Food and packaging laboratories judge off-odours with tasting panels, which tire and disagree. They need a bench analyser that takes the vapour above a product in a closed vial and examines each sample in two ways: with an array of gas sensors for a quick comparison, and with a mass spectrometer for a fingerprint. A technician loads the vials from the front, starts the run and leaves it overnight.

A small instrument company will build and service it, with plain job-shop machines and bought vacuum equipment. The laboratory provides the backing pump, clean air and nitrogen.

| Subject | Target or limit |
|---|---|
| Volume | 25 a year |
| Size, moving parts at their limits, without hoses and leads | 1,100 wide, 750 deep, 1,300 mm high |
| Mass without backing pump | 80 kg; no unit lifted alone over 40 kg |
| Vials | 10 mL (22.5 x 46 mm) and 20 mL (22.5 x 75.5 mm), 20 mm magnetic crimp caps |
| Vials waiting | at least 28 |
| Vials heated and shaken | at least 5 at once, 150 °C, up to 750 rpm |
| Handling | 50 g filled vial; 300 mm/s along the bench, 250 mm/s front to back, 150 mm/s vertically |
| Vapour sample | at least 2 mL, kept at 150 °C, shared by both instruments |
| Push for piercing a cap | at least 20 N |
| Gas sensors | at least 10 |
| Mass range | 1 to 200 u |
| Inlet temperature | sensors 150 °C, spectrometer 250 °C |
| Services | 230 V, 600 W without pump; 1/8 inch gas lines; DN 25 ISO-KF pump port |
| Safety | IEC 61010-1 |
| Works cost | €25,000 |

## Design

**One sampler over two instruments**

Two analysers must see the same vapour. A sample loop with a heated valve would need a heated line to each of them, and every line keeps some of the last sample. A heated gas syringe can carry one sample to two septum inlets, and one sampler costs less than two. I choose a 7.28 mm bore and a 60 mm stroke: 41.6 mm² x 60 mm = 2.5 mL. Half goes into each inlet. Four more millimetres of plunger travel open a side port, through which clean gas sweeps the barrel.

A single cabinet would weigh about 55 kg, over the lifting limit. So there are two, 191 and 365 mm wide, estimated at 20 and 35 kg. Each carries one leg of the sampler, so four M5 bolts through 4 mm spacers make them one base.

**Reaching everything without standing in the way**

A portal with a front rail would put a beam between the technician and the tray. I use one rail at the rear, with an arm reaching forward. A fixed arm with a travelling head would need no room behind the cabinets, but its full length would stand out towards the technician wherever it parks. So the arm itself slides, with the upright tower at its front end. Drawn back, it reaches 155 mm behind the cabinets. The spectrometer's cooling duct already takes 125 mm there.

The vertical stroke follows from two cases. At the top, a carried 20 mL vial must pass over others in the tray: the magnet's face rises to 787 mm above the bench, the vial's bottom to 710.5, and the standing caps end at 707.5. At the bottom, the spectrometer's inlet nut ends at 564 mm and the needle goes in with a 28 mm dip, so the slide must be able to take the magnet's face, were it not stopped there, down to 536. It reaches 535. That makes 252 mm.

Along the rail the travel is 682 mm. Its left end takes the needle 104 mm past the side cover, where the slide can go right down and the syringe comes out below the tower's cover.

**Guides and drives**

All three belt axes use the same parts: 6 mm hardened rods in milled seats, four grooved rollers, 9 mm GT2 belt, 20-tooth pulleys and one pattern of motor mount. That is the cost aim at work: twelve rollers and three mounts are bought or made as families. Half the rollers have eccentric bushes, to take out play.

A 20-tooth pulley has a 6.37 mm pitch radius.
- Along the rail about 3.7 kg moves. At 5 m/s² that needs 19 N; the drive is rated at 30 N, and 30 N x 0.3 m/s = 9 W from a 20 W motor.
- Front to back about 3.2 kg needs 16 N, plus 3.9 N from the oven lid's spring. The rating is 25 N, or 6.3 W at full speed from 10 W.
- Vertically the rating is 40 N, or 6 W from 12 W. A soft spring pulls 3.8 to 11.8 N against the slide's 7.5 N, so at most 4.3 N is left for the gearhead's friction to hold without power. If trials with and without a full vial show that it does, no brake is needed.
- The plunger's 2 mm lead screw gives 40 N at 60 mm/s. At 40% efficiency that takes 6 W from 11 W.

While piercing, the slide also stretches the needle guide's cord, to at most 12 N. The needle gets at least 40 - 4.3 - 12 = 23.7 N. Over the oven the spring and the slide's weight nearly balance, so cap and needle together push up with about 40 N. At the front row this acts 170 mm ahead of the rail's rear rod, and the rods are 59 mm apart: 40 x 170 / 59 = 115 N on the front rod, or 58 N a roller, along its axle.

**The needle guide and the oven**

A bare 56 mm needle, 0.64 thick, would buckle or wander. It runs in a brass bush on a sprung foot, which sets down on the cap first. A ring magnet under the foot also lifts the vials, so no gripper motor is needed.

The oven holds six vials in an aluminium block. A stepper with a 1.5 mm eccentric moves it in a circle, on four rubber mounts; a pin in a slot keeps it from turning. At 750 rpm the acceleration is 0.0015 x 78.5² = 9.2 m/s². With up to 0.9 kg shaken, six full 10 mL vials on their 31 g spacers included, that is 8 N. It pulls along the crank, so friction and starting set the torque; even square to the crank, 8 N x 1.5 mm would be only 12 mN·m, against 50 rated. Ceramic spacers 10 mm high keep most of the block's heat from the plate and bearing.

A motor for the lid would add a drive, a sensor and wiring. Instead the tower's back pushes the lid open by two posts, and a spring shuts it. The lid's edge stays 21 mm behind the needle. The rear row needs 76 mm of the lid's 80 mm travel.

**Sensors, vacuum and heat**

Twelve sensors sit in two stainless chambers, six in a row along one gas way, each sealed by an O-ring. The shelf has holes for a third chamber.

The mass filter has 6.35 mm rods round a 2.77 mm field radius, a ratio of 1.146, which is close to a hyperbolic field. At 1.8432 MHz it needs 1.88 V per mass unit, so 376 V at mass 200. The capillary lets in 0.3 mL/min, or 0.005 mbar·L/s. A 70 L/s turbopump holds that at about 7 x 10⁻⁵ mbar. Pump, gauge, detector and alumina rod collars are bought. Rubber gaskets replace copper ones, so a flange can be reopened without a new gasket; some gas passes through the rubber.

The spectrometer's inlet hangs in 12 mm of glass felt. I estimate a loss of 25 W at 250 °C from its 40 W cartridge.

**Making 25 a year**

No press tool pays at this number. Cabinets are laser-cut, folded steel, 1.5 mm for panels and 2 mm for floors and decks, with clinch nuts; one side panel serves all four places. The bowed covers are vacuum formed with 8° draft. Rail, arm, tower and supply case are extrusions. Milled from solid, each rail would start as a bar of about 11.2 kg (80 x 65 x 798 mm), so a simple die is worth having. Blocks and carriages are milled. The keypad shells are sintered nylon, which needs no mould.

**Leads, assembly and service**

Flat cables roll in loops from rail to carriage, arm and slide, clamped or clipped at both ends. The flush tube rides on a strip of spring steel in the rail. Every cabinet panel has its own earth lead.

The cabinets are filled first and bolted together from inside the narrow one, whose outer side goes on last. Legs, rail, arm and tower follow. Oven and tray hook into the rail's dovetail, each with two clamp screws, so either comes off whole. Once the duct is off, the spectrometer's electronics head comes off its feedthrough by two screws. For a new syringe, the guide's thumb screw is loosened, the foot sinks 22 mm, and heater and syringe pull off their magnets together. Two screws then free the barrel.

**Check against the brief**

- Volume: met by processes without hard tooling, apart from the extrusion dies and the covers' forming moulds.
- Size: 955 x 655 x 1,170 mm, with the arm at both ends of its travel, but without the guard that safety requires (below). That leaves it 145 mm in width, 95 in depth and 130 in height; to be checked once it is drawn.
- Mass: estimated at 70 kg without the guard, which may add 10 kg at most; heaviest unit 35 kg; to be weighed with the guard on.
- Vials: both sizes fit, but only one height at a time in the tray. The foot reaches 26 mm to each side and the places are 27 mm apart, so it would strike a taller neighbour.
- Waiting vials: met, 32. Running them through a night unattended is to be tested.
- Heated vials: met, six of either size. A 10 mL vial needs a spacer under it, and three spacers would leave the oven two vials short of the five. So six of the same turned part go with each machine, one for every pocket; the sixth is drawn in the tray, as a 20 mL vial stands in its pocket. The drive is rated for 750 rpm, but its friction isn't worked out; that speed under full load and the 150 °C are to be tested.
- Handling: speeds are met by the drives' ratings; lifting 50 g by the cap is to be tested.
- Sample: 2.5 mL, met; its 150 °C is to be tested.
- Piercing push: to be tested. The drive leaves 23.7 N at the lowest point, but the needle still stands 35 mm free above its bush when it meets the cap, and may buckle at 20.2 x 190,000 x 0.0078 / 35² = 24 N. If it bends, a thicker needle must replace it.
- Gas sensors: met, 12.
- Mass range and both inlet temperatures: to be tested.
- Services: the connections are met. The loads add up to about 406 W (sampler 150, sensors 74, spectrometer 182) before supply losses; the draw is to be measured.
- IEC 61010-1: missed as drawn; the rest is to be tested. The weak spot is the open moving head. The stop key brakes the sampler's motors, but there is no latching emergency stop. Before release, head and arm need a guard with a door switch that cuts the motors' power, and a latching emergency stop that cuts it too. Still to be worked out are the guard's frame and door, within the room and mass left above, and the place and circuit of switch and stop; the model has none of these.
- Works cost: not costed, so the €25,000 isn't shown; parts and labour must be priced before release. The shared sampler, common drive parts, pushed lid and folded sheet serve it.

Two margins are thin: 3 mm between a carried vial and the caps below it, and roller play, which grows 5.5 times between the rail's rods and the tray's front row. Both need a trial with full vials.

design.py (build123d, millimetres) builds the pieces and their assembly, and ends with product, the parts list, where each made piece names the folder of its shop programs. Its other words: bodies: what moves as one, the first standing still; joins: how the copies of a body hold; joints: a tree, each at 0 in the pose drawn; stops: copies that meet at the end of a range; loops: pins that close a linkage; couples: gears, screws, belts and cables; springs: their two ends; cables: drawn only; order: each copy with the way it comes from, and how far; show: about six seconds of the product at work; along: threaded on before the wire is fixed; yearly: how many are made in a year; spec: the ratings, loads, sizes and flows of such a product; drives: what moves each axis; tools: tool points with their payload; unit: two parts of one bought reducer or screw. Part 1 of 8:

FILE: design.py
"""X runs along the rail, y from the rear face toward the operator, z up from the bench. Each module has a frame
of its own (RAIL, CARRIAGE, ARM, TOWER, OVEN ...), and its pieces are built about that origin."""

import math
from contextlib import contextmanager
from dataclasses import dataclass, replace

from build123d import *


UP, DOWN, RIGHT, LEFT, FRONT, REAR = (0, 0, 1), (0, 0, -1), (1, 0, 0), (-1, 0, 0), (0, 1, 0), (0, -1, 0)
SIDES = (-1, 1)
CUT = Mode.SUBTRACT
ON_BASE = (Align.CENTER, Align.CENTER, Align.MIN)

# ---------------------------------------------------------------- screws and holes
PITCH = {2: 0.4, 3: 0.5, 4: 0.7, 5: 0.8, 6: 1, 8: 1.25}  # ISO metric coarse
CLEARANCE = {2: 2.4, 3: 3.4, 4: 4.5, 5: 5.5, 6: 6.6, 8: 9}
COUNTERBORE = {2: 4.4, 3: 6.2, 4: 8, 5: 9.5}
SOCKET_HEAD = {2: 3.8, 3: 5.5, 4: 7, 5: 8.5, 6: 10, 8: 13}  # ISO 4762
CLINCH = {3: (4.2, 6.3, 1.5), 4: (5.4, 7.9, 2), 5: (6.4, 8.7, 2)}  # self-clinching nuts: shank, body, height
STUD_D, STUD_L, STUD_HOLE, TAG_T = 4, 10, 3.98, 0.8  # flush earth studs, and the tags on them
KEY = {2: 1.5, 3: 2, 4: 2.5, 5: 3, 6: 5, 8: 6}
LEAD_IN, BEARING_GRIP = 0.3, 0.01  # chamfer of a bore; how much smaller than its bearing a seat is (N7)
DRILL_POINT = math.tan(math.radians(20))  # 140 degrees


def seat(point, way=UP, across=None):
    """A place at point whose z axis looks along way, and whose x axis along across."""
    return Plane(origin=point, z_dir=way, x_dir=across).location


@dataclass(frozen=True)
class Screws:
    """A set of like screws: where their heads bear, and through how much they pass before their thread."""

    head: str
    d: int
    length: float
    grip: float
    seats: tuple

    def at(self, *places):
        return replace(self, seats=tuple(place * s for place in places for s in self.seats))

    def clear(self, sunk=0):
        """Clearance holes, with a countersink, or a counterbore as deep as sunk."""
        r = CLEARANCE[self.d] / 2
        rim = [(r, 0)]
        if self.head == "Countersunk":
            rim = [(r, r - 1.12 * self.d), (1.12 * self.d, 0)]
        if sunk:
            rim = [(r, 0), (COUNTERBORE[self.d] / 2, 0), (COUNTERBORE[self.d] / 2, sunk)]
        holes(self.seats, [(0, -self.grip), (r, -self.grip), *rim, (0, rim[-1][1])])

    def tap(self, through=0):
        """Tapped holes: blind, or through a wall of that thickness."""
        r, p = self.d / 2, PITCH[self.d]
        if through:
            end = [(r, -self.grip - through), (0, -self.grip - through)]
        else:
            thread, core = -self.length - 1.5 * p, r - p / 2
            end = [(r, thread), (core, thread), (core, thread - 2 * p), (0, thread - 2 * p - core * DRILL_POINT)]
        holes(self.seats, [(0, -self.grip), (r, -self.grip), *end])

    def behind(self, sheet):
        """Where their nuts sit, on the far face of a sheet."""
        return [s * Pos(0, 0, -self.grip - sheet) * Rot(180, 0, 0) for s in self.seats]

    def clinch(self, sheet):
        """Holes for self-clinching nuts."""
        drill(self.behind(sheet), CLINCH[self.d][0], sheet)


def screws(head, d, length, grip, way, points):
    return Screws(head, d, length, grip, tuple(seat(p, way) for p in points))


def both_sides(head, d, length, grip, half, points, middle=0):
    """Screws driven in from left and right, with their heads half from the middle; points are (y, z)."""
    return Screws(head, d, length, grip, tuple(seat((middle + s * half, y, z), (s, 0, 0)) for s in SIDES for y, z in points))


def thread(d, start, end, male=False, pitch=None):
    return {"male": male, "d": d, "pitch": pitch or PITCH[d], "from": list(start), "to": list(end)}


# ---------------------------------------------------------------- shared by the three belt axes
GUIDE_D, GUIDE_GROOVE, GUIDE_LIP = 6, 6.02, 0.8  # hardened rod, the width of its milled seat, and how far the seat reaches past its middle
# One side of each axis has fixed rollers. The other side's are set by the hexagon on their eccentric bushes: a box spanner goes through a key hole, and the key for the screw through the spanner.
ROLLER_KEY_D, ROLLER_HEX, ROLLER_HEX_TOP, ROLLER_CUP = 17, 12, 12.5, 9.8
ROLLER_D, ROLLER_W, ROLLER_HUB, ROLLER_RISE, ROLLER_REACH = 17, 7, 10, 6, 10.5  # track roller; reach: to the rod's axis
TEETH, BELT_PITCH, BELT_W = 20, 2, 9  # GT2
PITCH_R = TEETH * BELT_PITCH / (2 * math.pi)
BELT_BACK, BELT_LAND, TOOTH_H = 6.75, 6.12, 0.7  # the belt's back and land from a pulley's axis
BELT_PLANE = 14  # from the motor's face to the middle of the belt
FLANGE_D, PULLEY_W, PULLEY_HUB, IDLER_SLEEVE = 16, 12, 5.5, 10
MOTOR_D, MOTOR_LONG, MOTOR_SHORT, MOTOR_PILOT, MOTOR_HOLES, SHAFT_D, SHAFT_L, SHAFT_FLAT = 28, 62, 50, 12, 11, 5, 16, 2
MOUNT_T, MOUNT_REACH, MOUNT_HALF, MOUNT_FOOT = 3, 22, 16, 20
HUB_RECESS_D, HUB_RECESS_DEPTH = FLANGE_D + 1, 1  # in the mount, for the pulley's hub
MOUNT_HOLES = [(-9, -14), (9, -14)]  # y, z in the foot
IDLER_FOOT, IDLER_FOOT_T, IDLER_HALF, IDLER_CHEEK, IDLER_TOP, TENSION = 14.75, 6, 12, (3.5, 7.5), 21, 2
IDLER_HOLES = [(-7, 16.5), (7, 16.5)]
CLAMP_HALF, CLAMP_T, CLAMP_HEEL = 12, 3.6, -9
BUMPER_D, BUMPER_H = 6, 3
SENSOR_BODY, SENSOR_NOSE, SENSOR_TAIL = 8, 11, 5
POST_H, POST_NECK, POST_GROOVE, POST_STUD, GUIDE_CORD_L = 8, 2, 4.5, 3.5, 60
STANDOFF_H, STANDOFF_STUD, LONG_STUD = 8, 4, 6
CLIP, CLIP_WAY, CLIP_FLOOR = (10, 18, 3.6), (16, 1.8), 0.8  # flat cable clip, and the way through it
LEAD_CLIP, LEAD_CLIP_WAY = (8, 8, 4.6), 2.8  # for a sensor's lead
FINE_LINE, WIDE_LINE = 1.6, 3.175  # gas lines of 1/16 and 1/8 inch
FLAT_T, BESIDE = 0.3, 7.2  # a flat cable's thickness, and the flush tube from its middle
ROLLER_SCREW = screws("Button", 5, 16, ROLLER_HUB, UP, [(0, 0, ROLLER_HUB)])
MOTOR_SCREWS = screws("Button", 3, 6, MOUNT_T, UP, [(0, s * MOTOR_HOLES, MOUNT_T) for s in SIDES])
PULLEY_SCREW = seat((SHAFT_FLAT + 6, 0, BELT_PLANE - PULLEY_W / 2 - PULLEY_HUB / 2), RIGHT)
IDLER_AXLE = screws("Button", 3, 14, IDLER_SLEEVE, UP, [(0, 0, BELT_PLANE + IDLER_SLEEVE / 2)])
CLAMP_SCREWS = screws("Button", 3, 8, CLAMP_T, UP, [(s * 7, CLAMP_HEEL, CLAMP_T) for s in SIDES])
SENSOR_SCREW = screws("Button", 3, 12, SENSOR_BODY, UP, [(0, 0, SENSOR_BODY)])
POST_HOLE = screws("Post", 3, POST_STUD, 0, UP, [(0, 0, 0)])


def mount_screws(head, length, wall):
    return screws(head, 3, length, wall, RIGHT, [(MOUNT_REACH + wall, y, z) for y, z in MOUNT_HOLES])


def idler_screws(length, wall):
    return screws("Button", 3, length, wall, RIGHT, [(IDLER_FOOT + wall, y, z) for y, z in IDLER_HOLES])


# ---------------------------------------------------------------- rail; origin in the middle of its lower rear edge
DECK_Z = 550
RAIL_X, RAIL_Y, RAIL_Z = -48, 68, 750
RAIL = Pos(RAIL_X, RAIL_Y, RAIL_Z)
RAIL_L, RAIL_H, CAP_T = 828, 92, 15
RAIL_D, RAIL_WALL = 80, 3
RAIL_HALF, RAIL_MID = RAIL_L / 2 - CAP_T, RAIL_D / 2
SLOT_Z = (65, 81)  # the long opening at the upper rear
PANEL_T, PANEL_H, HOOD_T, HOOD_SKIRT = 2, 47, 1.5, 43
WEB_Z, RIB_TOP, LIP_Z = (45, 49), 61.5, (11, 38)
X_GUIDE_Y, X_GUIDE_Z = (10.5, 69.5), 57
DOVETAIL_Y, DOVETAIL_H, DOVETAIL_GROOVE, HOOK_H, HOOK_T = (20, 54), 4, 9, 3.5, 6
DOVETAIL_SLOPE = math.tan(math.radians(30))
CAP_SCREWS = both_sides("Socket", 3, 20, 11.5, RAIL_HALF + 11.5, [(6.5, 5.5), (74.5, 5.5), (5, 51), (74.5, 50.5)])
HOOD_SCREWS = screws("Button", 3, 6, HOOD_T, FRONT, [(x, RAIL_D, 49.5) for x in (-360, -120, 120, 345)])
PANEL_SCREWS = screws("Button", 3, 6, PANEL_T, REAR, [(x, 0, z) for x in (-378, -294, -253, -127, 41, 167, 210, 294, 378) for z in (7.5, 42)])
EARTH_SCREW = screws("Socket", 4, 8, 0, REAR, [(-RAIL_HALF - CAP_T / 2, 4, 31)])
EARTH_SPARE = screws("Button", 3, 6, 0, REAR, [(-RAIL_HALF - CAP_T / 2, 0, 14)])
SOCKET_Z = 25
RAIL_DSUBS = [(15, -222), (15, -182), (15, 92), (25, 141), (9, 378)]  # poles, x
POWER_X, LAMP_X, FUSE_X, JACK_X = 260, 276.5, 289.5, (307, 329, 351)
JACK_W, JACK_H, JACK_D, DIN_D, FUSE_D, LAMP_Z = 16, 16, 15, 14, 8, 22
BOARD_T, RAIL_BOARD_Z, RAIL_BOARD_D, CARD_SLOT = 1.6, 17, 74, 2
CUBE_X, CUBE, CUBE_H, CUBE_HOLE = (-131, -53, 28, 193, 244), 10, 14, 9
CUBES = [Pos(x, PANEL_T + CUBE / 2, RAIL_BOARD_Z) for x in CUBE_X]
CUBE_SCREWS = screws("Button", 3, 6, PANEL_T, REAR, [(x, 0, RAIL_BOARD_Z + CUBE_HOLE) for x in CUBE_X])
CUBE_BOARD_SCREW = screws("Button", 3, 6, BOARD_T, DOWN, [(0, 0, -BOARD_T)])
MOTOR_BOARD_X, PROCESSOR_BOARD_X = (-150, 40), (183, 361)
X_DRIVE = Pos(RAIL_HALF - MOUNT_REACH, RAIL_MID, 69.5)
X_SPAN = 764
X_IDLER = X_DRIVE * Pos(-X_SPAN, 0, 0)
X_MOUNT_SCREWS = mount_screws("Socket", 16, 11.5).at(X_DRIVE)
IDLER_POST_W, IDLER_POST_L, IDLER_POST_T, IDLER_POST_H = 14, 42, 4, 28
IDLER_POST = Pos(RAIL_HALF - MOUNT_REACH - X_SPAN, RAIL_MID, WEB_Z[1])
IDLER_POST_SCREWS = screws("Button", 3, 8, IDLER_POST_T, UP, [(x, 0, IDLER_POST_T) for x in (15, 28)])
X_SENSOR_FOOT, X_SENSOR_LIFT = seat((-343, RAIL_MID + 4.5, WEB_Z[1]), UP, REAR), 3  # a spacer lifts the sensor's face to the carriage's fin
X_SENSOR = X_SENSOR_FOOT * Pos(0, 0, X_SENSOR_LIFT)
X_SENSOR_SCREW = screws("Button", 3, 16, SENSOR_BODY + X_SENSOR_LIFT, UP, [(0, 0, SENSOR_BODY)])
WEB_WAY, WEB_WAY_SIZE, WAY_CORNER = Pos(12, 39.5, WEB_Z[1]), (36, 18), 6  # for the cables
X_LANE, LANE_DEPTH, LOOP_Z, LOOP_POCKET = (13, 30), 2, (46, 80), 12.5  # the flat cable's trough, and room for its loop in the left cap
RAIL_CLIP, X_KEY_X, X_SOCKETS = Pos(-20, RAIL_MID - 1, WEB_Z[1]), 150, (-7, -21)
X_BENDS, LANE_Y, LANE_Z = (-168, 294), sum(X_LANE) / 2, WEB_Z[1] - LANE_DEPTH  # the tips of the two loops
# The flush tube comes up through the web, and rolls to the right on a cambered band of spring steel, 8 x 0.08, in whose hollow a braided sleeve keeps it.
# The band rolls at its own radius, 14, and stays straight elsewhere: its longest free run, 350, bears 0.5 N of thrust and sags 2; rolling takes 0.02 N.
BAND_Y, BAND_RISE, TUBE_SLOT_X, TUBE_SLOT = 18.5, 0.6, 8, (16, 5.5)
BAND_SCREW = screws("Button", 3, 5, 0, UP, [(-9, BAND_Y, LANE_Z)])  # through the band's fixed end
TUBE_CLIP = seat((RAIL_CLIP.position.X, 22, WEB_Z[0]), DOWN, RIGHT)
FLUSH_UNION, FLUSH_VALVE, VALVE_BODY = seat((385, RAIL_D, 28.5), FRONT), seat((100, RAIL_D - RAIL_WALL, 28.5), REAR, RIGHT), (34, 14, 16)  # the inlet lies beyond the tower's reach
VALVE_SCREWS = screws("Button", 3, 8, RAIL_WALL, DOWN, [(s * 11, 0, -RAIL_WALL) for s in SIDES])

# ---------------------------------------------------------------- carriage; origin on the rail's edge under the arm's middle
HEAD_X, X_RANGE = 79, (-485, 197)
CARRIAGE = Pos(HEAD_X, RAIL_Y, RAIL_Z)
CARRIAGE_HALF, CARRIAGE_TAIL, CARRIAGE_Y, CARRIAGE_Z = 38, 72, (6, 68), (63, 70)
CARRIAGE_RIB_T, CARRIAGE_RIB_TOP, CARRIAGE_POST_T = 7, 80, 8
FLAG_HALF, FLAG_Y, FLAG_Z = 19, (26, 32), 54  # the fin that the X sensor sees over the last 34 before the stop
X_ROLLERS = [seat((s * 29, y, CARRIAGE_Z[0]), DOWN) for s in SIDES for y in (X_GUIDE_Y[0] + ROLLER_REACH, X_GUIDE_Y[1] - ROLLER_REACH)]
X_CLAMP = seat((0, RAIL_MID - BELT_BACK, X_DRIVE.position.Z + BELT_PLANE), FRONT, LEFT)
NECK_HALF, NECK_Y, NECK_TOE, NECK_GAP, NECK_TOP, NECK_WALL = 22, (-14, 84), 24, (79.5, 97), 110, 11
NECK_SCREWS = screws("Countersunk", 4, 12, 7, DOWN, [(x, y, CARRIAGE_Z[0]) for x, y in ((-14, 12), (4, 19), (14, 12))])
# Each cable clamp reaches over the rib, and presses a foam pad on a bed: the left on the flat cables, the right on the band. The tube lies in the pad's groove.
CABLE_CLAMP_T, CABLE_CLAMP_HALF, CABLE_CLAMP_X, CABLE_CLAMP_Z = 1.5, 6.5, (-31, 49), (69, 74, CARRIAGE_RIB_TOP + 1.5)  # its foot, screw and underside
BED_Z, BED_FRONT, BED_STEP, BED_END = 77, (29, 22.5), 35.5, 54  # behind its step the carriage passes the motor's mount
FOAM_HALF, FOAM_Y, FOAM_GROOVE = 5, (14.5, 28.5), (2, 1.8)
CABLE_CLAMPS = [Pos(x, 0, 0) for x in CABLE_CLAMP_X]
CABLE_CLAMP_SCREW = screws("Button", 3, 6, CABLE_CLAMP_T, REAR, [(0, CARRIAGE_Y[0] - CABLE_CLAMP_T, CABLE_CLAMP_Z[1])])
# Flat cables and tube follow the neck's inside, in a channel under the hood's edge, and rise through a slot into the arm
Y_LANE, CHANNEL_SIDE, CHANNEL_DEPTH, NECK_SLOT_Y, NECK_SLOT = -12, -2.5, 3, 54, (16, 7)
CHANNEL_Z, CHANNEL_Y = NECK_GAP[0] - CHANNEL_DEPTH, NECK_Y[0] + NECK_WALL - CHANNEL_DEPTH
NECK_CLIPS = [seat((Y_LANE, 9, CHANNEL_Z), UP, FRONT), *[seat((Y_LANE, y, NECK_GAP[1]), DOWN, FRONT) for y in (9, 40)]]
GAUGE = 24  # rods of arm and tower from the middle
Y_ROLLERS = [Pos(s * (GAUGE - ROLLER_REACH), y, NECK_TOP) for s in SIDES for y in (-2, 72)]
SPINE_HALF, SPINE_Y, SPINE_H, WING_Z, Y_CLAMP_Y = 4.5, (-16, 84), 10, NECK_TOP + 13.5, 36  # the wings pass over the rollers
SPINE_SCREWS = screws("Button", 3, 16, SPINE_H, UP, [(0, y, NECK_TOP + SPINE_H) for y in (12, 60)])

# ---------------------------------------------------------------- arm; origin in the middle of its lower front edge
ARM_Y, ARM_Z, Y_RANGE = 200, 858, (-45, 155)
ARM = Pos(HEAD_X, ARM_Y, ARM_Z)
ARM_HALF, ARM_H, ARM_CORNER = 38, 60, 5
ARM_L, ARM_CAP_T, ARM_WALL, ARM_ROOF, ARM_RIB, Y_GUIDE_Z = 306, 4, 2, 2.5, 12, 8
ARM_PORTS = [(s * 32, z) for s in SIDES for z in (6, ARM_H - 6)]
ARM_CAP_SCREWS = screws("Countersunk", 3, 10, ARM_CAP_T, REAR, [(x, -ARM_L - ARM_CAP_T, z) for x, z in ARM_PORTS])
DRIVE_X, Y_BELT_Z, Y_SPAN = 14.5, ARM_H - ARM_ROOF - MOUNT_REACH, 264
BELT_X = DRIVE_X + BELT_PLANE
Y_DRIVE = seat((DRIVE_X, -288, Y_BELT_Z), RIGHT, UP)
Y_IDLER = Pos(0, Y_SPAN, 0) * Y_DRIVE
Y_MOUNT_SCREWS = mount_screws("Button", 6, ARM_ROOF).at(Y_DRIVE)
Y_IDLER_SCREWS = idler_screws(14, ARM_H - Y_BELT_Z - IDLER_FOOT).at(Y_IDLER)
Y_CLAMP = seat((BELT_X, Y_CLAMP_Y, ARM_Z - RAIL_Z + Y_BELT_Z - BELT_BACK), UP, REAR)
Y_SENSOR = Pos(-31, -50, ARM_RIB)
Y_KEY = Pos(GAUGE - ROLLER_REACH, -100, ARM_H)
POST_CLIP = seat((Y_LANE, Y_CLAMP_Y + 6, Y_CLAMP.position.Z), UP, FRONT)
ARM_CLIP = seat((Y_LANE, -145, ARM_H - ARM_ROOF), DOWN, FRONT)

# ---------------------------------------------------------------- tower; origin in the middle of its lower rear edge
TOWER_Z, Z_RANGE = 742, (-121, 131)
TOWER = Pos(HEAD_X, ARM_Y, TOWER_Z)
TOWER_H, TOWER_CAP_T, TOWER_FOOT_T = 424, 4, 5
TOWER_D, TOWER_WALL, TOWER_RIB, COVER_T, COVER_STEP, Z_GUIDE_Y = 80, 3, 16, 1, 4, 12
SLIDE_Y, SLIDE_Z, SLIDE_HALF, SLIDE_EAR, SPRING_EAR = (18, 24), (-36, 238), 17.5, 34, 6
TOWER_SCREWS = screws("Socket", 3, 18, 12.5, FRONT, [(x, 12.5, ARM_Z - TOWER_Z + z) for x, z in ARM_PORTS])
TOWER_CAP_SCREWS = screws("Countersunk", 3, 10, TOWER_CAP_T, UP, [(s * 32, 8, TOWER_H + TOWER_CAP_T) for s in SIDES])
TOWER_FOOT_SCREWS = screws("Countersunk", 3, 10, TOWER_FOOT_T, DOWN, [(s * 32, 8, -TOWER_FOOT_T) for s in SIDES])
COVER_SCREWS = both_sides("Button", 3, 6, COVER_T, ARM_HALF, [(10, z) for z in (30, 215, 400)])
TOWER_CABLE_SCREW = screws("Button", 3, 6, TOWER_WALL, REAR, [(0, 0, 414)])
WINDOW_HALF, WINDOW_Z, PANE_T, PANE_LAP = 15, (20, 200), 2, 6
Z_SPAN, Z_KEY_Z, Z_LANE = 324, 108, 25
Z_RISER = -1  # the flat cable is taped up the tower's back, between the rollers, and the motor's lead and the tube on it
RISER_CLIP, TOWER_CLIP = seat((Z_RISER, TOWER_WALL, 379), FRONT, UP), seat((Z_LANE, 66, TOWER_H), DOWN, FRONT)
Z_DRIVE = seat((DRIVE_X, SLIDE_Y[1] + BELT_BACK, TOWER_H - MOUNT_REACH), RIGHT, UP)
Z_IDLER = seat((DRIVE_X, SLIDE_Y[1] + BELT_BACK, TOWER_H - MOUNT_REACH - Z_SPAN), RIGHT, REAR)
Z_MOUNT_SCREWS = mount_screws("Countersunk", 8, TOWER_CAP_T).at(Z_DRIVE)
Z_IDLER_SCREWS = idler_screws(20, TOWER_RIB).at(Z_IDLER)
Z_CLAMP = seat((BELT_X, SLIDE_Y[1], SLIDE_Z[1] - CLAMP_HALF), FRONT, UP)
Z_ROLLERS = [seat((s * (GAUGE - ROLLER_REACH), SLIDE_Y[0], z), REAR) for s in SIDES for z in (135, 229)]
Z_SENSOR = seat((-30, TOWER_RIB, 355), FRONT, RIGHT)
BRIDGE_Z, BRIDGE_H, BRIDGE_T = SLIDE_Z[1] + Z_RANGE[1] + BUMPER_H, 14, 6
BRIDGE_SCREWS = screws("Countersunk", 3, 12, BRIDGE_T, FRONT, [(s * 32.5, TOWER_RIB + BRIDGE_T, BRIDGE_Z + BRIDGE_H / 2) for s in SIDES])
# Close wound, with 2.6 N of initial tension, the spring pulls 3.8 N at the top and 11.8 N at the bottom against the slide's 7.5 N; the gearhead's friction holds the rest.
# Its hooks bend at 250 to 790 MPa.
SPRING_X, SPRING_ENDS, SPRING_D, SPRING_WIRE, SPRING_FREE, SPRING_COILS, SPRING_TENSION = -25.5, (5, BRIDGE_Z + BRIDGE_H / 2), 13, 1, 208, 185, 2.6
SPRING_FEET = [seat((SPRING_X, SLIDE_Y[1], z), FRONT) for z in SPRING_ENDS]
SPRING_POSTS = [foot * Pos(0, 0, STANDOFF_H) for foot in SPRING_FEET]
SPRING_HOOK = (POST_NECK + SPRING_WIRE) / 2  # each hook passes round its post
SPRING_L, SPRING = SPRING_ENDS[1] - SPRING_ENDS[0] + 2 * SPRING_HOOK, Pos(SPRING_POSTS[0].position) * Pos(0, POST_GROOVE, -SPRING_HOOK)
CABLE_WAY_Z, CABLE_WAY_D = 141, 16  # from the arm into the tower, for the motor's lead and the tube
FLAT_WAY, FLAT_WAY_SIZE, FLAT_WAY_CORNER = seat((Z_RISER, 0, 162), REAR, RIGHT), (22, 9), 3.5  # for the flat cable
SENSOR_WAY_X, SENSOR_WAY_Z, SENSOR_WAY_D = -31.5, 150, 5  # the Z sensor's lead passes through the left rib, and runs up its face outside the rollers' track
SENSOR_WAY = seat((SENSOR_WAY_X, TOWER_RIB, SENSOR_WAY_Z), FRONT)
LEAD_CLIPS = [seat((SENSOR_WAY_X, TOWER_RIB, z), FRONT, UP) for z in (185, 255, 325)]
ARM_BOARD = seat((-8.5, 0, 149), REAR, RIGHT)  # on the tower's back, inside the arm
ARM_BOARD_SIZE, ARM_BOARD_HOLES, ARM_SOCKETS = (51, 34), [(-21.5, -13.5), (-21.5, 13.5), (21.5, -13.5)], (-7.5, 7.5)

# syringe and plunger drive, on the slide
NEEDLE_Y, NEEDLE_D, NEEDLE_L, STROKE, PLUNGER_TRAVEL = 54, 0.64, 56, 60, 64  # past the stroke the plunger opens the flush port
BARREL_D, BARREL_BORE, BARREL_Z, BARREL_RIM = 9.7, 7.28, (-27, 48), (14, 3)  # 2.5 mL over the stroke
BARREL_FLOOR, TIP_GAP, PORT_Z, PORT_ARM, PORT_REACH, PORT_SLOT = BARREL_Z[0] + 6, 0.5, 41.5, 4, 13, 4.5  # the carriage stops before the tip meets the glass
PLUNGER_ROD, BUTTON_D, BUTTON_Z = 3, 9, (68, 71)
# The heater stands in a felt jacket, on two ceramic spacers. At 150 C it loses about 11 W, under 5 of them into the slide.
HEATER_HALF, HEATER_Y, HEATER_Z, HEATER_STEP, HEATER_FELT = 10, (36, 62), (BARREL_FLOOR, BARREL_Z[1]), (44.3, 43), 4  # step: y and z of the shoulder under the pad's head
PAD_T, PAD_HALF, PAD_FOOT, PAD_PLAY = 4, HEATER_HALF + HEATER_FELT, 48, 0.15  # the pad stands between guide block and bearing block, which take the plunger's force
PAD_FACE = SLIDE_Y[1] + PAD_T
HEATER_SEAT = seat((HEATER_HALF, 44, 10), RIGHT)
CARTRIDGE_D, CARTRIDGE_L = 6, 20
PAD_SCREWS, PAD_RELIEF = screws("Countersunk", 3, 20, HEATER_Y[0] - SLIDE_Y[1], REAR, [(0, SLIDE_Y[1], z) for z in (-4, 26)]), 8  # holes in the slide keep it off their heads
HEATER_SPACERS = [seat((0, HEATER_Y[0], s.position.Z), REAR) for s in PAD_SCREWS.seats]
HEATER_SET_SCREW = seat((0, HEATER_SEAT.position.Y - CARTRIDGE_D / 2 - 4, HEATER_SEAT.position.Z), REAR)
PAD_MAGNETS, PAD_PINS = [(0, -17), (0, 39)], [(s * 7, 11) for s in SIDES]
MAGNET_D, MAGNET_H, PIN_D, PIN_L = 12, 3, 3, 8
KEEPER_T, KEEPER_HALF, KEEPER_REAR = 5, 12, 44.5
KEEPER_SCREWS = screws("Button", 3, 10, KEEPER_T, UP, [(s * 7.2, KEEPER_REAR + 3, HEATER_Z[1] + KEEPER_T) for s in SIDES])
LEAD_Y, LEAD_D, LEAD, JOURNAL_D, JOURNAL_GRIP = 36, 6, 2, 4, 0.006  # m5
BLOCK_T, BLOCK_FRONT, BLOCK_Z, SEAT_D, SEAT_DEPTH, BEARING_W = 8, 44, (50, 141), 9, 4.5, 4  # seats for 684 bearings
PIN_ROD_D, PLUNGER_GUIDE_X, ROD_SUNK = 4, 14, 6
PLUNGER_CARRIAGE_Z, FINGER_HALF, FINGER_STEP, FINGER_END = (58, 71), 8, 49, 61
NUT_D, NUT_FLANGE = 9, (11, 6, 6)  # half length, half width, height
NUT_SCREWS = screws("Button", 3, 10, 3, UP, [(s * 8, LEAD_Y, PLUNGER_CARRIAGE_Z[1] + 3) for s in SIDES])
PLATE_T = 0.8
PLATE_SCREW = screws("Button", 3, 8, PLATE_T, UP, [(0, 45.6, PLUNGER_CARRIAGE_Z[1] + PLATE_T)])
COUPLING_D, COUPLING_Z, MOTOR_BLOCK_Z = 12, (150, 166), (168, 174)
COUPLING_SCREW_Z = (COUPLING_Z[0] + 3.5, COUPLING_Z[1] - 3.5)
SMALL_MOTOR_D, SMALL_PILOT, SMALL_HOLES, SMALL_SHAFT = 22, 10, 8.5, 15
PLUNGER_DRIVE = seat((0, LEAD_Y, MOTOR_BLOCK_Z[1]), DOWN, FRONT)
PLUNGER_MOTOR_SCREWS = screws("Button", 3, 10, 6, DOWN, [(s * SMALL_HOLES, LEAD_Y, MOTOR_BLOCK_Z[0]) for s in SIDES])


def slide_screws(x, z, head="Countersunk"):
    return screws(head, 3, 12, SLIDE_Y[1] - SLIDE_Y[0], REAR, [(s * x, SLIDE_Y[0], z) for s in SIDES])


LOWER_BLOCK_SCREWS, UPPER_BLOCK_SCREWS = slide_screws(8, BLOCK_Z[0] + BLOCK_T / 2), slide_screws(8, BLOCK_Z[1] + BLOCK_T / 2, "Button")  # the upper block sets the end play
MOTOR_BLOCK_SCREWS, GUIDE_BLOCK_SCREWS = slide_screws(13, sum(MOTOR_BLOCK_Z) / 2), slide_screws(10, SLIDE_Z[0] + 4.5)
HEAD_BOARD_SIZE, HEAD_BOARD_HOLES = (56, 40), [(-1, -14), (16, -14)]
HEAD_BOARD = seat((7.5, LEAD_Y + SMALL_MOTOR_D / 2, sum(MOTOR_BLOCK_Z) / 2 + 14), FRONT, LEFT)  # on the motor block's front
HEAD_CLIP = HEAD_BOARD * seat((HEAD_BOARD.position.X - Z_LANE, -14, STANDOFF_H + BOARD_T), UP, FRONT)

# needle guide
GUIDE_X, GUIDE_HALF, GUIDE_TRAVEL = 21.5, 26, 36
GUIDE_BASE_T, GUIDE_FRONT, EAR_X, EAR_Y, EAR_TOP = 9, 64, 16, (42, 60), -6
FOOT_Z, FOOT_W, RING_D, RING_H, BUSH_D, BUSH_H, BUSH_STEM = (-81, -72), 14, 15, 5, 11, 8, 6
NEEDLE_WAY, BUSH_MOUTH, BUSH_CORE, BUSH_RELIEF, RING_BORE = 1.5, 5, 4.6, 1.5, 6
GUIDE_ROD_L, COLLAR_D, COLLAR_H = (107, 130), 11, 6
GUIDE_DROP = 22  # with its thumb screw undone the guide sinks clear of the needle, and the syringe pulls off to the front
CORD_POSTS = [seat((-GUIDE_X, y, z), FRONT) for y, z in ((EAR_Y[1], -15), (NEEDLE_Y + COLLAR_D / 2, GUIDE_CORD_L - 15))]
# The sensor looks up at the guide's flag, 1 away, and loses it when the guide has risen 1.5. Its nose stands 6 above its seat and 4 before the ear.
GUIDE_SENSOR, SENSOR_SEAT_TOP = seat((23, GUIDE_FRONT, EAR_TOP - 1 - SENSOR_NOSE), FRONT, UP), EAR_TOP - 7
GUIDE_FLAG_X, GUIDE_FLAG_Y, HEEL_X, HEEL_H = (17, 19, 28.7), (49, 59, 73), GUIDE_HALF + 0.2, 3  # its heel hangs beside the ear, and squares it

# ---------------------------------------------------------------- legs and claws; origin on the rail's edge above each
LEG_X, LEG_W, CLAW_W, CLAW_H, CLAW_Y, JAW_Y, JAW_HEEL = (-121, 232), 25, 22, 15, (2, 52), (53, 64), 2.5
FOOT_PLATE_W, FOOT_PLATE_T, FOOT_PLATE_Y = 30, 10, (-42, 102)
LEG_H = RAIL_Z - DECK_Z
LEGS = [Pos(x, RAIL_Y, RAIL_Z) for x in LEG_X]
CLAW_SCREW = screws("Socket", 5, 55, JAW_Y[0] - 8, REAR, [(0, 8, -6.5)])
LEG_SCREWS = screws("Countersunk", 5, 20, FOOT_PLATE_T, DOWN, [(0, y, -LEG_H) for y in (12, 42)])
DECK_BOLTS = screws("Socket", 5, 10, 4.5, UP, [(0, y, 4.5 - LEG_H) for y in (-26, 86)])

# ---------------------------------------------------------------- tray; origin under the holder's rear edge
TRAY_X, TRAY_Z, HANGER_X, HANGER_W = 102, 620, 58, 8
TRAY = Pos(TRAY_X, RAIL_Y, TRAY_Z)
HANGERS = [Pos(TRAY_X + s * HANGER_X, RAIL_Y, RAIL_Z) for s in SIDES]
HOLDER_T, TRAY_HALF, TRAY_H, TRAY_Y = 8, 55, 26, (62, 352)
HANGER_H = RAIL_Z - TRAY_Z - HOLDER_T
HANGER_SCREWS = screws("Countersunk", 4, 16, HOLDER_T, DOWN, [(0, y, TRAY_Z - RAIL_Z) for y in (10, 44)])
VIAL_D, VIAL_H, TALL_VIAL_H, VIAL_CAP_D = 22.5, 46, 75.5, 20.6  # 10 and 20 mL headspace vials, 20 mm crimp cap
POCKET_D, POCKET_DEPTH, VIAL_PITCH = 23.2, 23, 27
TRAY_PLACES = [((i - 1.5) * VIAL_PITCH, 147 + k * VIAL_PITCH) for i in range(4) for k in range(8)]
LOADED_PLACE = TRAY_PLACES[28]
TRAY_PINS = [(-35, 85), (35, 115)]
TRAY_STOPS = screws("Socket", 3, 8, 0, UP, [(s * 39, TRAY_Y[0] - 3, HOLDER_T) for s in SIDES])  # the tray is set down against their heads
TRAY_GROOVE, TRAY_GROOVE_Z = (0.5, 1), (18, 23)  # across its rear face: depth and width, and their heights

# ---------------------------------------------------------------- shaker oven; origin under its rear edge
OVEN_X, OVEN_Z = -250, 579
OVEN = Pos(OVEN_X, RAIL_Y + CLAW_Y[0], OVEN_Z)
OVEN_HALF, OVEN_WALL, OVEN_H, OVEN_BAND, OVEN_SHEET, OVEN_TOP_T = 55, 8, 115, 21, 1.5, 3
OVEN_L, OVEN_UPRIGHT = 198, CLAW_Y[1] - CLAW_Y[0]
OVEN_IN, OVEN_RISE = OVEN_HALF - OVEN_WALL, RAIL_Z - OVEN_Z
OVEN_CLAWS = [Pos(OVEN_X + s * (OVEN_IN - CLAW_W / 2), RAIL_Y, RAIL_Z) for s in SIDES]
CLAW_HOLES = [(y, -12) for y in (22, 44)]
OVEN_CLAW_SCREWS = both_sides("Countersunk", 3, 16, OVEN_WALL, OVEN_HALF, [(y - CLAW_Y[0], OVEN_RISE + z) for y, z in CLAW_HOLES])
OVEN_BASE_SCREWS = both_sides("Button", 3, 8, OVEN_SHEET, OVEN_HALF + OVEN_SHEET, [(y, 13) for y in (20, 178)])
OVEN_REAR_SCREWS = screws("Button", 3, 6, OVEN_SHEET, REAR, [(s * 51, -OVEN_SHEET, z) for s in SIDES for z in (41, 110)])
UPRIGHT_SCREWS = screws("Button", 3, 6, 0, REAR, [(s * 51, 0, 131) for s in SIDES])  # beside the lid
OVEN_FRONT_T, OVEN_FRONT_HALF, OVEN_FRONT_Z = 10, 62, (2, 120)
OVEN_FRONT_SCREWS = screws("Button", 3, 16, OVEN_FRONT_T, FRONT, [(s * 51, OVEN_L + OVEN_FRONT_T, z) for s in SIDES for z in (28, 100)])
OVEN_TOP_SCREWS = screws("Button", 3, 8, OVEN_TOP_T, UP, [(s * 51, 180, OVEN_H + OVEN_TOP_T) for s in SIDES])
OVEN_SOCKET = seat((31, -OVEN_SHEET, 89), REAR, UP)
RUNNER_X, RUNNER_W, RUNNER_H, RUNNER_Y = 41, 10, 9, (2, 126.5)
LID_Z, LID_T, LID_HALF, LID_Y, LID_TRAVEL = OVEN_H + OVEN_TOP_T + RUNNER_H, 8, 46.5, (2, 205), 80
RUNNER_SCREWS = screws("Countersunk", 3, 12, RUNNER_H, UP, [(0, y, LID_Z) for y in (14, 116)])
SHOULDER_D, SHOULDER_L, LID_SLOT = 5, 20, 5.8
LID_STOPS = screws("Stop", 4, 8, 0, UP, [(s * RUNNER_X, 44, LID_Z - RUNNER_H) for s in SIDES])  # their heads stand clear of the lid
LID_GUIDE_Y, LID_GUIDE_TOP, LID_LIP, LID_PLAY = (54, 130), LID_Z + LID_T + 3, 3.5, (0.3, 0.6)  # play at each side and above
LID_GUIDES = [Pos(0, sum(LID_GUIDE_Y) / 2, 0) * Rot(0, 0, a) for a in (0, 180)]
LID_GUIDE_SCREWS = screws("Button", 3, 30, LID_GUIDE_TOP - OVEN_H, UP, [(51, s * 30, LID_GUIDE_TOP) for s in SIDES])
PUSHER, PUSHER_X, PUSHER_FRONT = (16, 10, 31), 34, 172  # the tower's back pushes on them, and the lid's edge stays 21 behind the needle
PUSHERS = [Pos(s * PUSHER_X, PUSHER_FRONT - PUSHER[1] / 2, LID_Z + LID_T) for s in SIDES]
LINER, LINER_T = (78, 56), 5  # insulation in the lid
PUSHER_SCREW = screws("Countersunk", 3, 10, LID_T - LINER_T, DOWN, [(0, 0, LINER_T - LID_T)])
# Close wound, with 0.8 N of initial tension, the spring pulls 1.8 N on the shut lid and 3.9 N on the open one, which the Y axis holds without power.
# Its hooks bend at 390 to 840 MPa.
LID_SPRING_ENDS, LID_SPRING_D, LID_SPRING_WIRE, LID_SPRING_FREE, LID_SPRING_COILS, LID_SPRING_TENSION = (9, 121), 7, 0.55, 76, 115, 0.8
LID_POSTS = [seat((0, LID_SPRING_ENDS[0], LID_Z), DOWN), seat((0, LID_SPRING_ENDS[1], LID_Z - RUNNER_H), UP)]
LID_HOOK = (POST_NECK + LID_SPRING_WIRE) / 2
LID_SPRING_L, LID_SPRING = LID_SPRING_ENDS[1] - LID_SPRING_ENDS[0] + 2 * LID_HOOK, seat((0, LID_SPRING_ENDS[0] - LID_HOOK, LID_Z - POST_GROOVE), FRONT, LEFT)
# inside the oven
ORBIT_Y, THROW = 162.5, 1.5
SHAKER_Y = ORBIT_Y + THROW  # the block's middle, parked
STEPPER, STEPPER_L, STEPPER_PILOT, STEPPER_HOLES, STEPPER_SHAFT = 42.3, 20, 22, 31, 13  # NEMA 17
SHAKER_DECK_Y, SHAKER_DECK_Z, SHAKER_RIB, SHAKER_TONGUE = (112, 194), (2.5, 18, 25), 24, (10, 57)  # the ribs' foot, underside and top; the tongue's half width and end
SHAKER_DRIVE = seat((0, ORBIT_Y, SHAKER_DECK_Z[2] - 3), UP, FRONT)
STEPPER_SCREWS = screws("Button", 3, 6, 3, UP, [(s * STEPPER_HOLES / 2, k * STEPPER_HOLES / 2, 3) for s in SIDES for k in SIDES])
SHAKER_DECK_SCREWS = both_sides("Countersunk", 3, 16, OVEN_WALL, OVEN_HALF, [(y, 12) for y in (120, ORBIT_Y)])
SHAKER_Z, SHAKER_T, SHAKER_HALF, OVEN_SPACER = 28, 8, (40, 27), 10
BUFFER_D, BUFFER_H, BUFFER_CAP, BUFFER_POCKET = 10, 20, 4, 16
BUFFERS = [(s * 34, ORBIT_Y + k * 20) for s in SIDES for k in SIDES]  # they stand about the motor's axis, and lean by the throw at every angle
BUFFER_SCREWS = screws("Socket", 3, 8, 4.5, UP, [(x, y + THROW, SHAKER_Z + 4.5) for x, y in BUFFERS])
BUFFER_STUDS = screws("Mount", 3, 5, 0, UP, [(x, y, SHAKER_Z - BUFFER_H) for x, y in BUFFERS])
ECCENTRIC_HUB, ECCENTRIC_Z, CRANK_D, CRANK_BEARING, CRANK_W, CRANK_Z, CRANK_GRIP = 18, 2.3, 12, 21, 5, 30, 0.02  # 6801 bearing, clearance C3; its seat still grips at 90 C
CRANK_PLAY = 0.02  # the load turns with the inner ring, which slips on with retaining compound
ECCENTRIC_SCREW = seat((SHAFT_FLAT + 6, 0, 4.9), RIGHT)
TORQUE_PIN_Y, TAIL_HALF, TAIL_END = 92, 30, 80  # the wide tail sheds the heat that comes down the spacers
TORQUE_STUD = screws("Pin", 4, 5, 0, UP, [(0, TORQUE_PIN_Y, SHAKER_DECK_Z[2])])
SHAKER_SENSOR = seat((0, TAIL_END - 2 * THROW - 1 - SENSOR_NOSE, SHAKER_DECK_Z[2]), UP, FRONT)  # the tail comes within 1 of it once a turn
OVEN_PITCH, OVEN_CORNER, OVEN_BLOCK_Z, OVEN_FLOOR, JACKET_T = (25, 28), 13.5, (SHAKER_Z + SHAKER_T + OVEN_SPACER, LID_Z - 3), 3, 5
OVEN_PLACES = [(i * OVEN_PITCH[0], SHAKER_Y + k * OVEN_PITCH[1] / 2) for i in (-1, 0, 1) for k in SIDES]
POCKET_FLOORS = [Pos(x, y, OVEN_BLOCK_Z[0] + OVEN_FLOOR) for x, y in OVEN_PLACES]
HEATED_VIAL, SPACER_THREAD = POCKET_FLOORS[2], 8
OVEN_BLOCK_SCREWS = screws("Countersunk", 3, 20, OVEN_FLOOR + OVEN_SPACER, UP, [POCKET_FLOORS[k].position for k in (0, 3, 4)])
OVEN_HEATER = seat((OVEN_PITCH[0] / 2, SHAKER_Y, OVEN_BLOCK_Z[0]), DOWN, RIGHT)
WASHER_D, WASHER_T = 9, 0.8
OVEN_HEATER_SCREW = screws("Button", 3, 6, WASHER_T, UP, [(6.5, 0, WASHER_T)]).at(OVEN_HEATER)  # its washer laps over the cartridge
OVEN_PROBE = seat((-OVEN_PITCH[0] / 2, SHAKER_Y, OVEN_BLOCK_Z[0]), DOWN, RIGHT)  # the block's own thermocouple, between the other four pockets
PROBE_D, PROBE_L, PROBE_HEX, PROBE_HEAD = 4, 8, 7, 4
OVEN_CUTOUT = seat((OVEN_PITCH[0] / 2, SHAKER_Y - OVEN_PITCH[1] / 2 - OVEN_CORNER, 80), REAR, UP)
CUTOUT_SCREWS = screws("Button", 3, 5, 1, UP, [(s * 12, 0, 1) for s in SIDES])
MOUTH_CORNER, OVEN_COLLAR_Y = 16, (127, OVEN_L - 0.3)  # the block orbits in the mouth, and the collar round it closes the gap under the lid
OVEN_COLLAR_SCREWS = screws("Countersunk", 3, 12, RUNNER_H, UP, [(s * 41.5, ORBIT_Y + k * 30.5, LID_Z) for s in SIDES for k in SIDES])
OVEN_VENT, OVEN_VENT_X = (50, 4), range(-27, 28, 9)

# ---------------------------------------------------------------- keypad; origin in the middle of its back
KEYPAD_X, KEYPAD_TILT, KEYPAD_HALF, KEYPAD_HIGH = 439, 12, 54, 91
KEYPAD_D, KEYPAD_SEAM, KEYPAD_WALL = 34, 20, 2.5
BAR_D, BAR_FLAT, BAR_PLUG, BAR_Y, BAR_Z, BAR_X = 10, 4, 14, 60, 4, (400, 508)  # the bar's place is on the rail
BRACKET_T, BRACKET_HALF, BRACKET_Z, BAR_ON_BRACKET = 6, 30, (-58, 2), -18
BAR = RAIL * Pos(0, BAR_Y, BAR_Z) * Rot(KEYPAD_TILT, 0, 0)
KEYPAD = BAR * Pos(KEYPAD_X - RAIL_X, BAR_FLAT + BRACKET_T, -BAR_ON_BRACKET)
BAR_PLACE = BAR * Pos(BAR_X[0], 0, 0) * Rot(0, 90, 0)
BAR_LOCK, BAR_LOCK_DEPTH = RAIL * seat((RAIL_HALF + CAP_T / 2, BAR_Y, BAR_Z - BAR_D / 2), DOWN), 3
LUG_DROP, LUG_Y = 7, (48, 72)
THUMB_HEAD, THUMB_H, THUMB_L = 16, 8, (10, 14)
BRACKET_SCREWS = screws("Button", 3, 6, KEYPAD_WALL, FRONT, [(s * 20, KEYPAD_WALL, sum(BRACKET_Z) / 2) for s in SIDES])
KEYPAD_GROOVE, KEYPAD_BAND, KEYPAD_JACK = (-4, 3), (-60, -50), (39, -75)
CASE_BOSSES = [(s * 47, z) for s in SIDES for z in (-55, 84)]
CASE_SCREWS = screws("Button", 3, 16, 12, FRONT, [(x, KEYPAD_SEAM + 12, z) for x, z in CASE_BOSSES])
KEYPAD_BOARD_Y, KEYPAD_BOARD_SIZE, KEYPAD_BOARD_HOLES = 11, (80, 54), [(s * 35, k * 22) for s in SIDES for k in SIDES]
KEYPAD_BOARD = seat((0, KEYPAD_BOARD_Y, -36), FRONT, LEFT)
DISPLAY, DISPLAY_HOLES, DISPLAY_FRAME, DISPLAY_VIEW = (93, 70), (88, 65), (83, 50, 7.6), (72, 40)  # 12864 module
DISPLAY_Y = KEYPAD_D - KEYPAD_WALL - DISPLAY_FRAME[2] - 0.4
DISPLAY_AT = seat((0, DISPLAY_Y, 42), FRONT, LEFT)
DISPLAY_SCREWS = screws("Button", 3, 6, BOARD_T, DOWN, [(s * DISPLAY_HOLES[0] / 2, k * DISPLAY_HOLES[1] / 2, -BOARD_T) for s in SIDES for k in SIDES])
INSERT_D, INSERT_L = 4, 4
KEYS_AT, KNOB_AT = seat((0, KEYPAD_D, -8), FRONT, LEFT), seat((0, KEYPAD_D, -52), FRONT, LEFT)
# the coiled cord's middle line, from the rail to the keypad
COIL_WAY = [(293, 45, 668), (291, 50, 610), (297, 58, 550), (312, 66, 488), (337, 76, 439), (371, 86, 419), (409, 96, 436), (442, 106, 491), (465, 116, 551), (476, 124, 624), (478, 128, 668)]
COIL_D, COIL_PITCH, CORD_D = 15, 6, 4.5

# ---------------------------------------------------------------- the sampler's supply; origin under its rear edge
SUPPLY_FEET = 3
SUPPLY = Pos(-36, 66, DECK_Z + SUPPLY_FEET)
SUPPLY_HALF, SUPPLY_H, SUPPLY_CORNER, SUPPLY_PLATE = 68, 70, 6, 2
SUPPLY_L, SUPPLY_WALL = 225, 2
SUPPLY_PORTS = [(s * (SUPPLY_HALF - 5), z) for s in SIDES for z in (5, SUPPLY_H - 5)]
SUPPLY_REAR_SCREWS = screws("Button", 3, 8, SUPPLY_PLATE, REAR, [(x, 0, z) for x, z in SUPPLY_PORTS])
SUPPLY_FRONT_SCREWS = screws("Button", 3, 8, SUPPLY_PLATE, FRONT, [(x, SUPPLY_L, z) for x, z in SUPPLY_PORTS])
SUPPLY_SOCKETS, SUPPLY_LAMP = [seat((x, 0, 23), REAR) for x in (0, 30)], seat((-32, 0, 18), REAR)
SUPPLY_SWITCH, SWITCH_CUTOUT = seat((26, 118, SUPPLY_H), UP, FRONT), (28, 12)
SUPPLY_INLET = seat((0, SUPPLY_L, 50), FRONT, LEFT)
SUPPLY_UNIT = seat((0, 115, SUPPLY_WALL), UP, FRONT)
SUPPLY_EARTH = [Pos(-30, 208, SUPPLY_WALL), seat((-42, SUPPLY_L - SUPPLY_PLATE, 58), REAR, DOWN)]  # case and front
SUPPLY_FEET_AT = [Pos(s * 59, y, 0) for s in SIDES for y in (20, 205)]

# ---------------------------------------------------------------- sockets and supplies as sold
DSUB = {9: (25, 16.4), 15: (33.3, 24.7), 25: (47, 38.4)}  # IEC 60807 shells E, A, B: screw spacing, shell width
DSUB_H, DSUB_FLANGE, DSUB_BACK, DSUB_CUTOUT = 7.9, 1, (2.9, 10.7), (4.1, 11.4)  # rear shell and cut-out: how much wider than the shell, and how high
IEC_CUTOUT, IEC_HOLES, IEC_FLANGE = (27.5, 20), 20, 3  # IEC 60320 C14
PSU = {108: (129, 97, 105, 77), 150: (159, 97, 78, 66), 350: (215, 115, 150, 50)}  # watts: length, width, hole spacings
PSU_H = 30


def jack_screws(poles):
    return screws("Jack", 3, 6, DSUB_FLANGE, UP, [(s * DSUB[poles][0] / 2, 0, DSUB_FLANGE) for s in SIDES])


def psu_screws(watts, sheet):
    return screws("Button", 3, 5, sheet, DOWN, [(s * PSU[watts][2] / 2, k * PSU[watts][3] / 2, -sheet) for s in SIDES for k in SIDES])


IEC_SCREWS = screws("Button", 3, 8, IEC_FLANGE, UP, [(s * IEC_HOLES, 0, IEC_FLANGE) for s in SIDES])


# ---------------------------------------------------------------- cabinets; origin on the bench, under the middle of their rear faces
SENSOR_SPAN, SPECTRO_SPAN = (-280, -89), (-85, 280)

CABINET_D, FEET_H, SKIN_T, FLOOR_T, BEND_R, FLANGE = 460, 15, 1.5, 2, 2, 18
FLOOR_Z, FOLD = FEET_H + FLOOR_T, BEND_R + SKIN_T
UNDER_DECK = DECK_Z - FLOOR_T
SIDE_HOLES, DECK_HOLES = [(y, z) for y in (12, CABINET_D - 12) for z in (45, 283, 520)], [(y, DECK_Z - 12) for y in (70, CABINET_D - 70)]
SLOT_W, SLOT_Y, SLOT_PITCH, SENSOR_SLOTS, SPECTRO_SLOTS = 4, (24, 170), 15, (-222, 6), (-57, 17)  # first x, count
VENT_D, VENT_PITCH, VENT_GRID, VENT_AT = 4.2, 13.3, (8, 10), (-184, 468)
SOCKETS_X, FAN_AT, MAINS_AT, MAINS_CUTOUT = -238.5, (-155.5, 280), (-231, 170), (28, 52)
SENSOR_LAMPS, SENSOR_DSUBS, SENSOR_PORTS = (377.5, 353), [(9, 318), (9, 281), (15, 239)], [(-236, 77), (-202, 77)]
HOSE_AT, GROMMET_D, GROMMET_HOLE, HOSE_D, HOSE_BORE = (-51, 274), 53, 45, 33, 25
UNIONS, OUTLET_AT, INLET_AT, OUTLET_CUTOUT = [(137, 140), (178, 140)], (147, 54), (203, 54), (32, 24)
SPECTRO_SOCKETS_X, SPECTRO_LAMP, SPECTRO_DSUBS = 251, 324, [(15, 273), (9, 233)]
RIBBON_AT, RIBBON_PLUG, RIBBON_ROLL = (249, 98), (18, 80, 14), (308, 14, 46)
PORT_D = 8.2  # for M8 bulkhead parts
FAN = {80: (71.5, 76.4, 35), 120: (105, 116, 45)}  # screw spacing, throat, hub
FAN_T, FAN_HOLE, FILTER_SIZE, FILTER_T, GUARD_WIRE, GUARD_POST = 25, 4.4, 87, 8, 1.6, 8
FAN_SCREWS = screws("Button", 4, 35, 3 + SKIN_T, UP, [(s * FAN[80][0] / 2, k * FAN[80][0] / 2, 3) for s in SIDES for k in SIDES])
RIBBON_SCREWS = screws("Socket", 3, 12, 8, REAR, [(RIBBON_AT[0], -8, RIBBON_AT[1] + s * 33) for s in SIDES])
CHEEK_Y, CHEEK_RISE, FRONT_RISE, COVER_WALL, COVER_DRAFT = 20, (15, 22, 8), (24, 40, 24), 2, 8  # how far the covers stand out: foot, middle, top
FRONT_COVER_Z = (100, 540)
TIE_HOLES, CABINET_GAP = [(y, z) for y in (40, CABINET_D - 40) for z in (60, 500)], SPECTRO_SPAN[0] - SENSOR_SPAN[1]  # four bolts make one base of the two cabinets
TIE_BOLTS = screws("Button", 5, 10, SKIN_T + CABINET_GAP, LEFT, [(SENSOR_SPAN[1] - SKIN_T, y, z) for y, z in TIE_HOLES])


def on_rear(x, z, across=RIGHT):
    return seat((x, 0, z), REAR, across)


def middle(span):
    return sum(span) / 2


def side_screws(span, points, cover=0):
    """Left and right sets; on the left they may pass through a cover too."""
    return [screws("Button", 3, 6 + extra, SKIN_T + extra, way, [(x + way[0] * extra, y, z) for y, z in points]) for x, way, extra in ((span[0], LEFT, cover), (span[1], RIGHT, 0))]


def floor_screws(span):
    return screws("Button", 3, 6, FLOOR_T, DOWN, [(x, y, FEET_H) for x in (span[0] + 25, span[1] - 25) for y in (12, CABINET_D - 12)])


def flange_screws(span, y):
    """Those that go into the flanges of the panel at y."""
    return [replace(fixing, seats=tuple(s for s in fixing.seats if abs(s.position.Y - y) < FLANGE)) for fixing in (*side_screws(span, SIDE_HOLES), floor_screws(span))]


def feet(span):
    return screws("Foot", 4, 6, 0, DOWN, [(x, y, FEET_H) for x in (span[0] + 28, span[1] - 28) for y in (35, CABINET_D - 35)])


def front_screws(span):
    return screws("Button", 3, 6, COVER_WALL, FRONT, [(x, CABINET_D + COVER_WALL, z) for x in (span[0] + 14, span[1] - 14) for z in (FRONT_COVER_Z[0] + 30, FRONT_COVER_Z[1] - 30)])


# duct over the analyser's head
AXIS_X, AXIS_Z = 100, 450
DUCT_HALF, DUCT_FLANGE, DUCT_T, DUCT_Z, DUCT_GAP = 106, 17, 1.2, (252, 536), 1.5
DUCT_LINE = [(-10, 257), (-124, 411), (-124, 524), (0, 524)]  # its inside, y and z
DUCT_SCREWS = screws("Button", 3, 6, DUCT_T, REAR, [(AXIS_X + s * (DUCT_HALF + 9), -DUCT_T, z) for s in SIDES for z in (285, 490)])
DUCT_SLOPE = math.degrees(math.atan2(DUCT_LINE[0][0] - DUCT_LINE[1][0], DUCT_LINE[1][1] - DUCT_LINE[0][1]))
DUCT_FAN = Pos(AXIS_X, *DUCT_LINE[0]) * Rot(90 + DUCT_SLOPE, 0, 0) * Pos(0, 78, DUCT_T)  # on the slanted face, z outward
GUARD_SCREWS = screws("Button", 4, 40, GUARD_WIRE + GUARD_POST + DUCT_T, UP, [(s * FAN[120][0] / 2, k * FAN[120][0] / 2, GUARD_WIRE + GUARD_POST) for s in SIDES for k in SIDES])
HEAD_WINDOW = (130, 110)

# the foreline's middle line from the pump to its coupling
HOSE_START, HOSE_END, HOSE_HEADING = (AXIS_X - 58, 157, HOSE_AT[1]), (291, -108, 20.5), 5
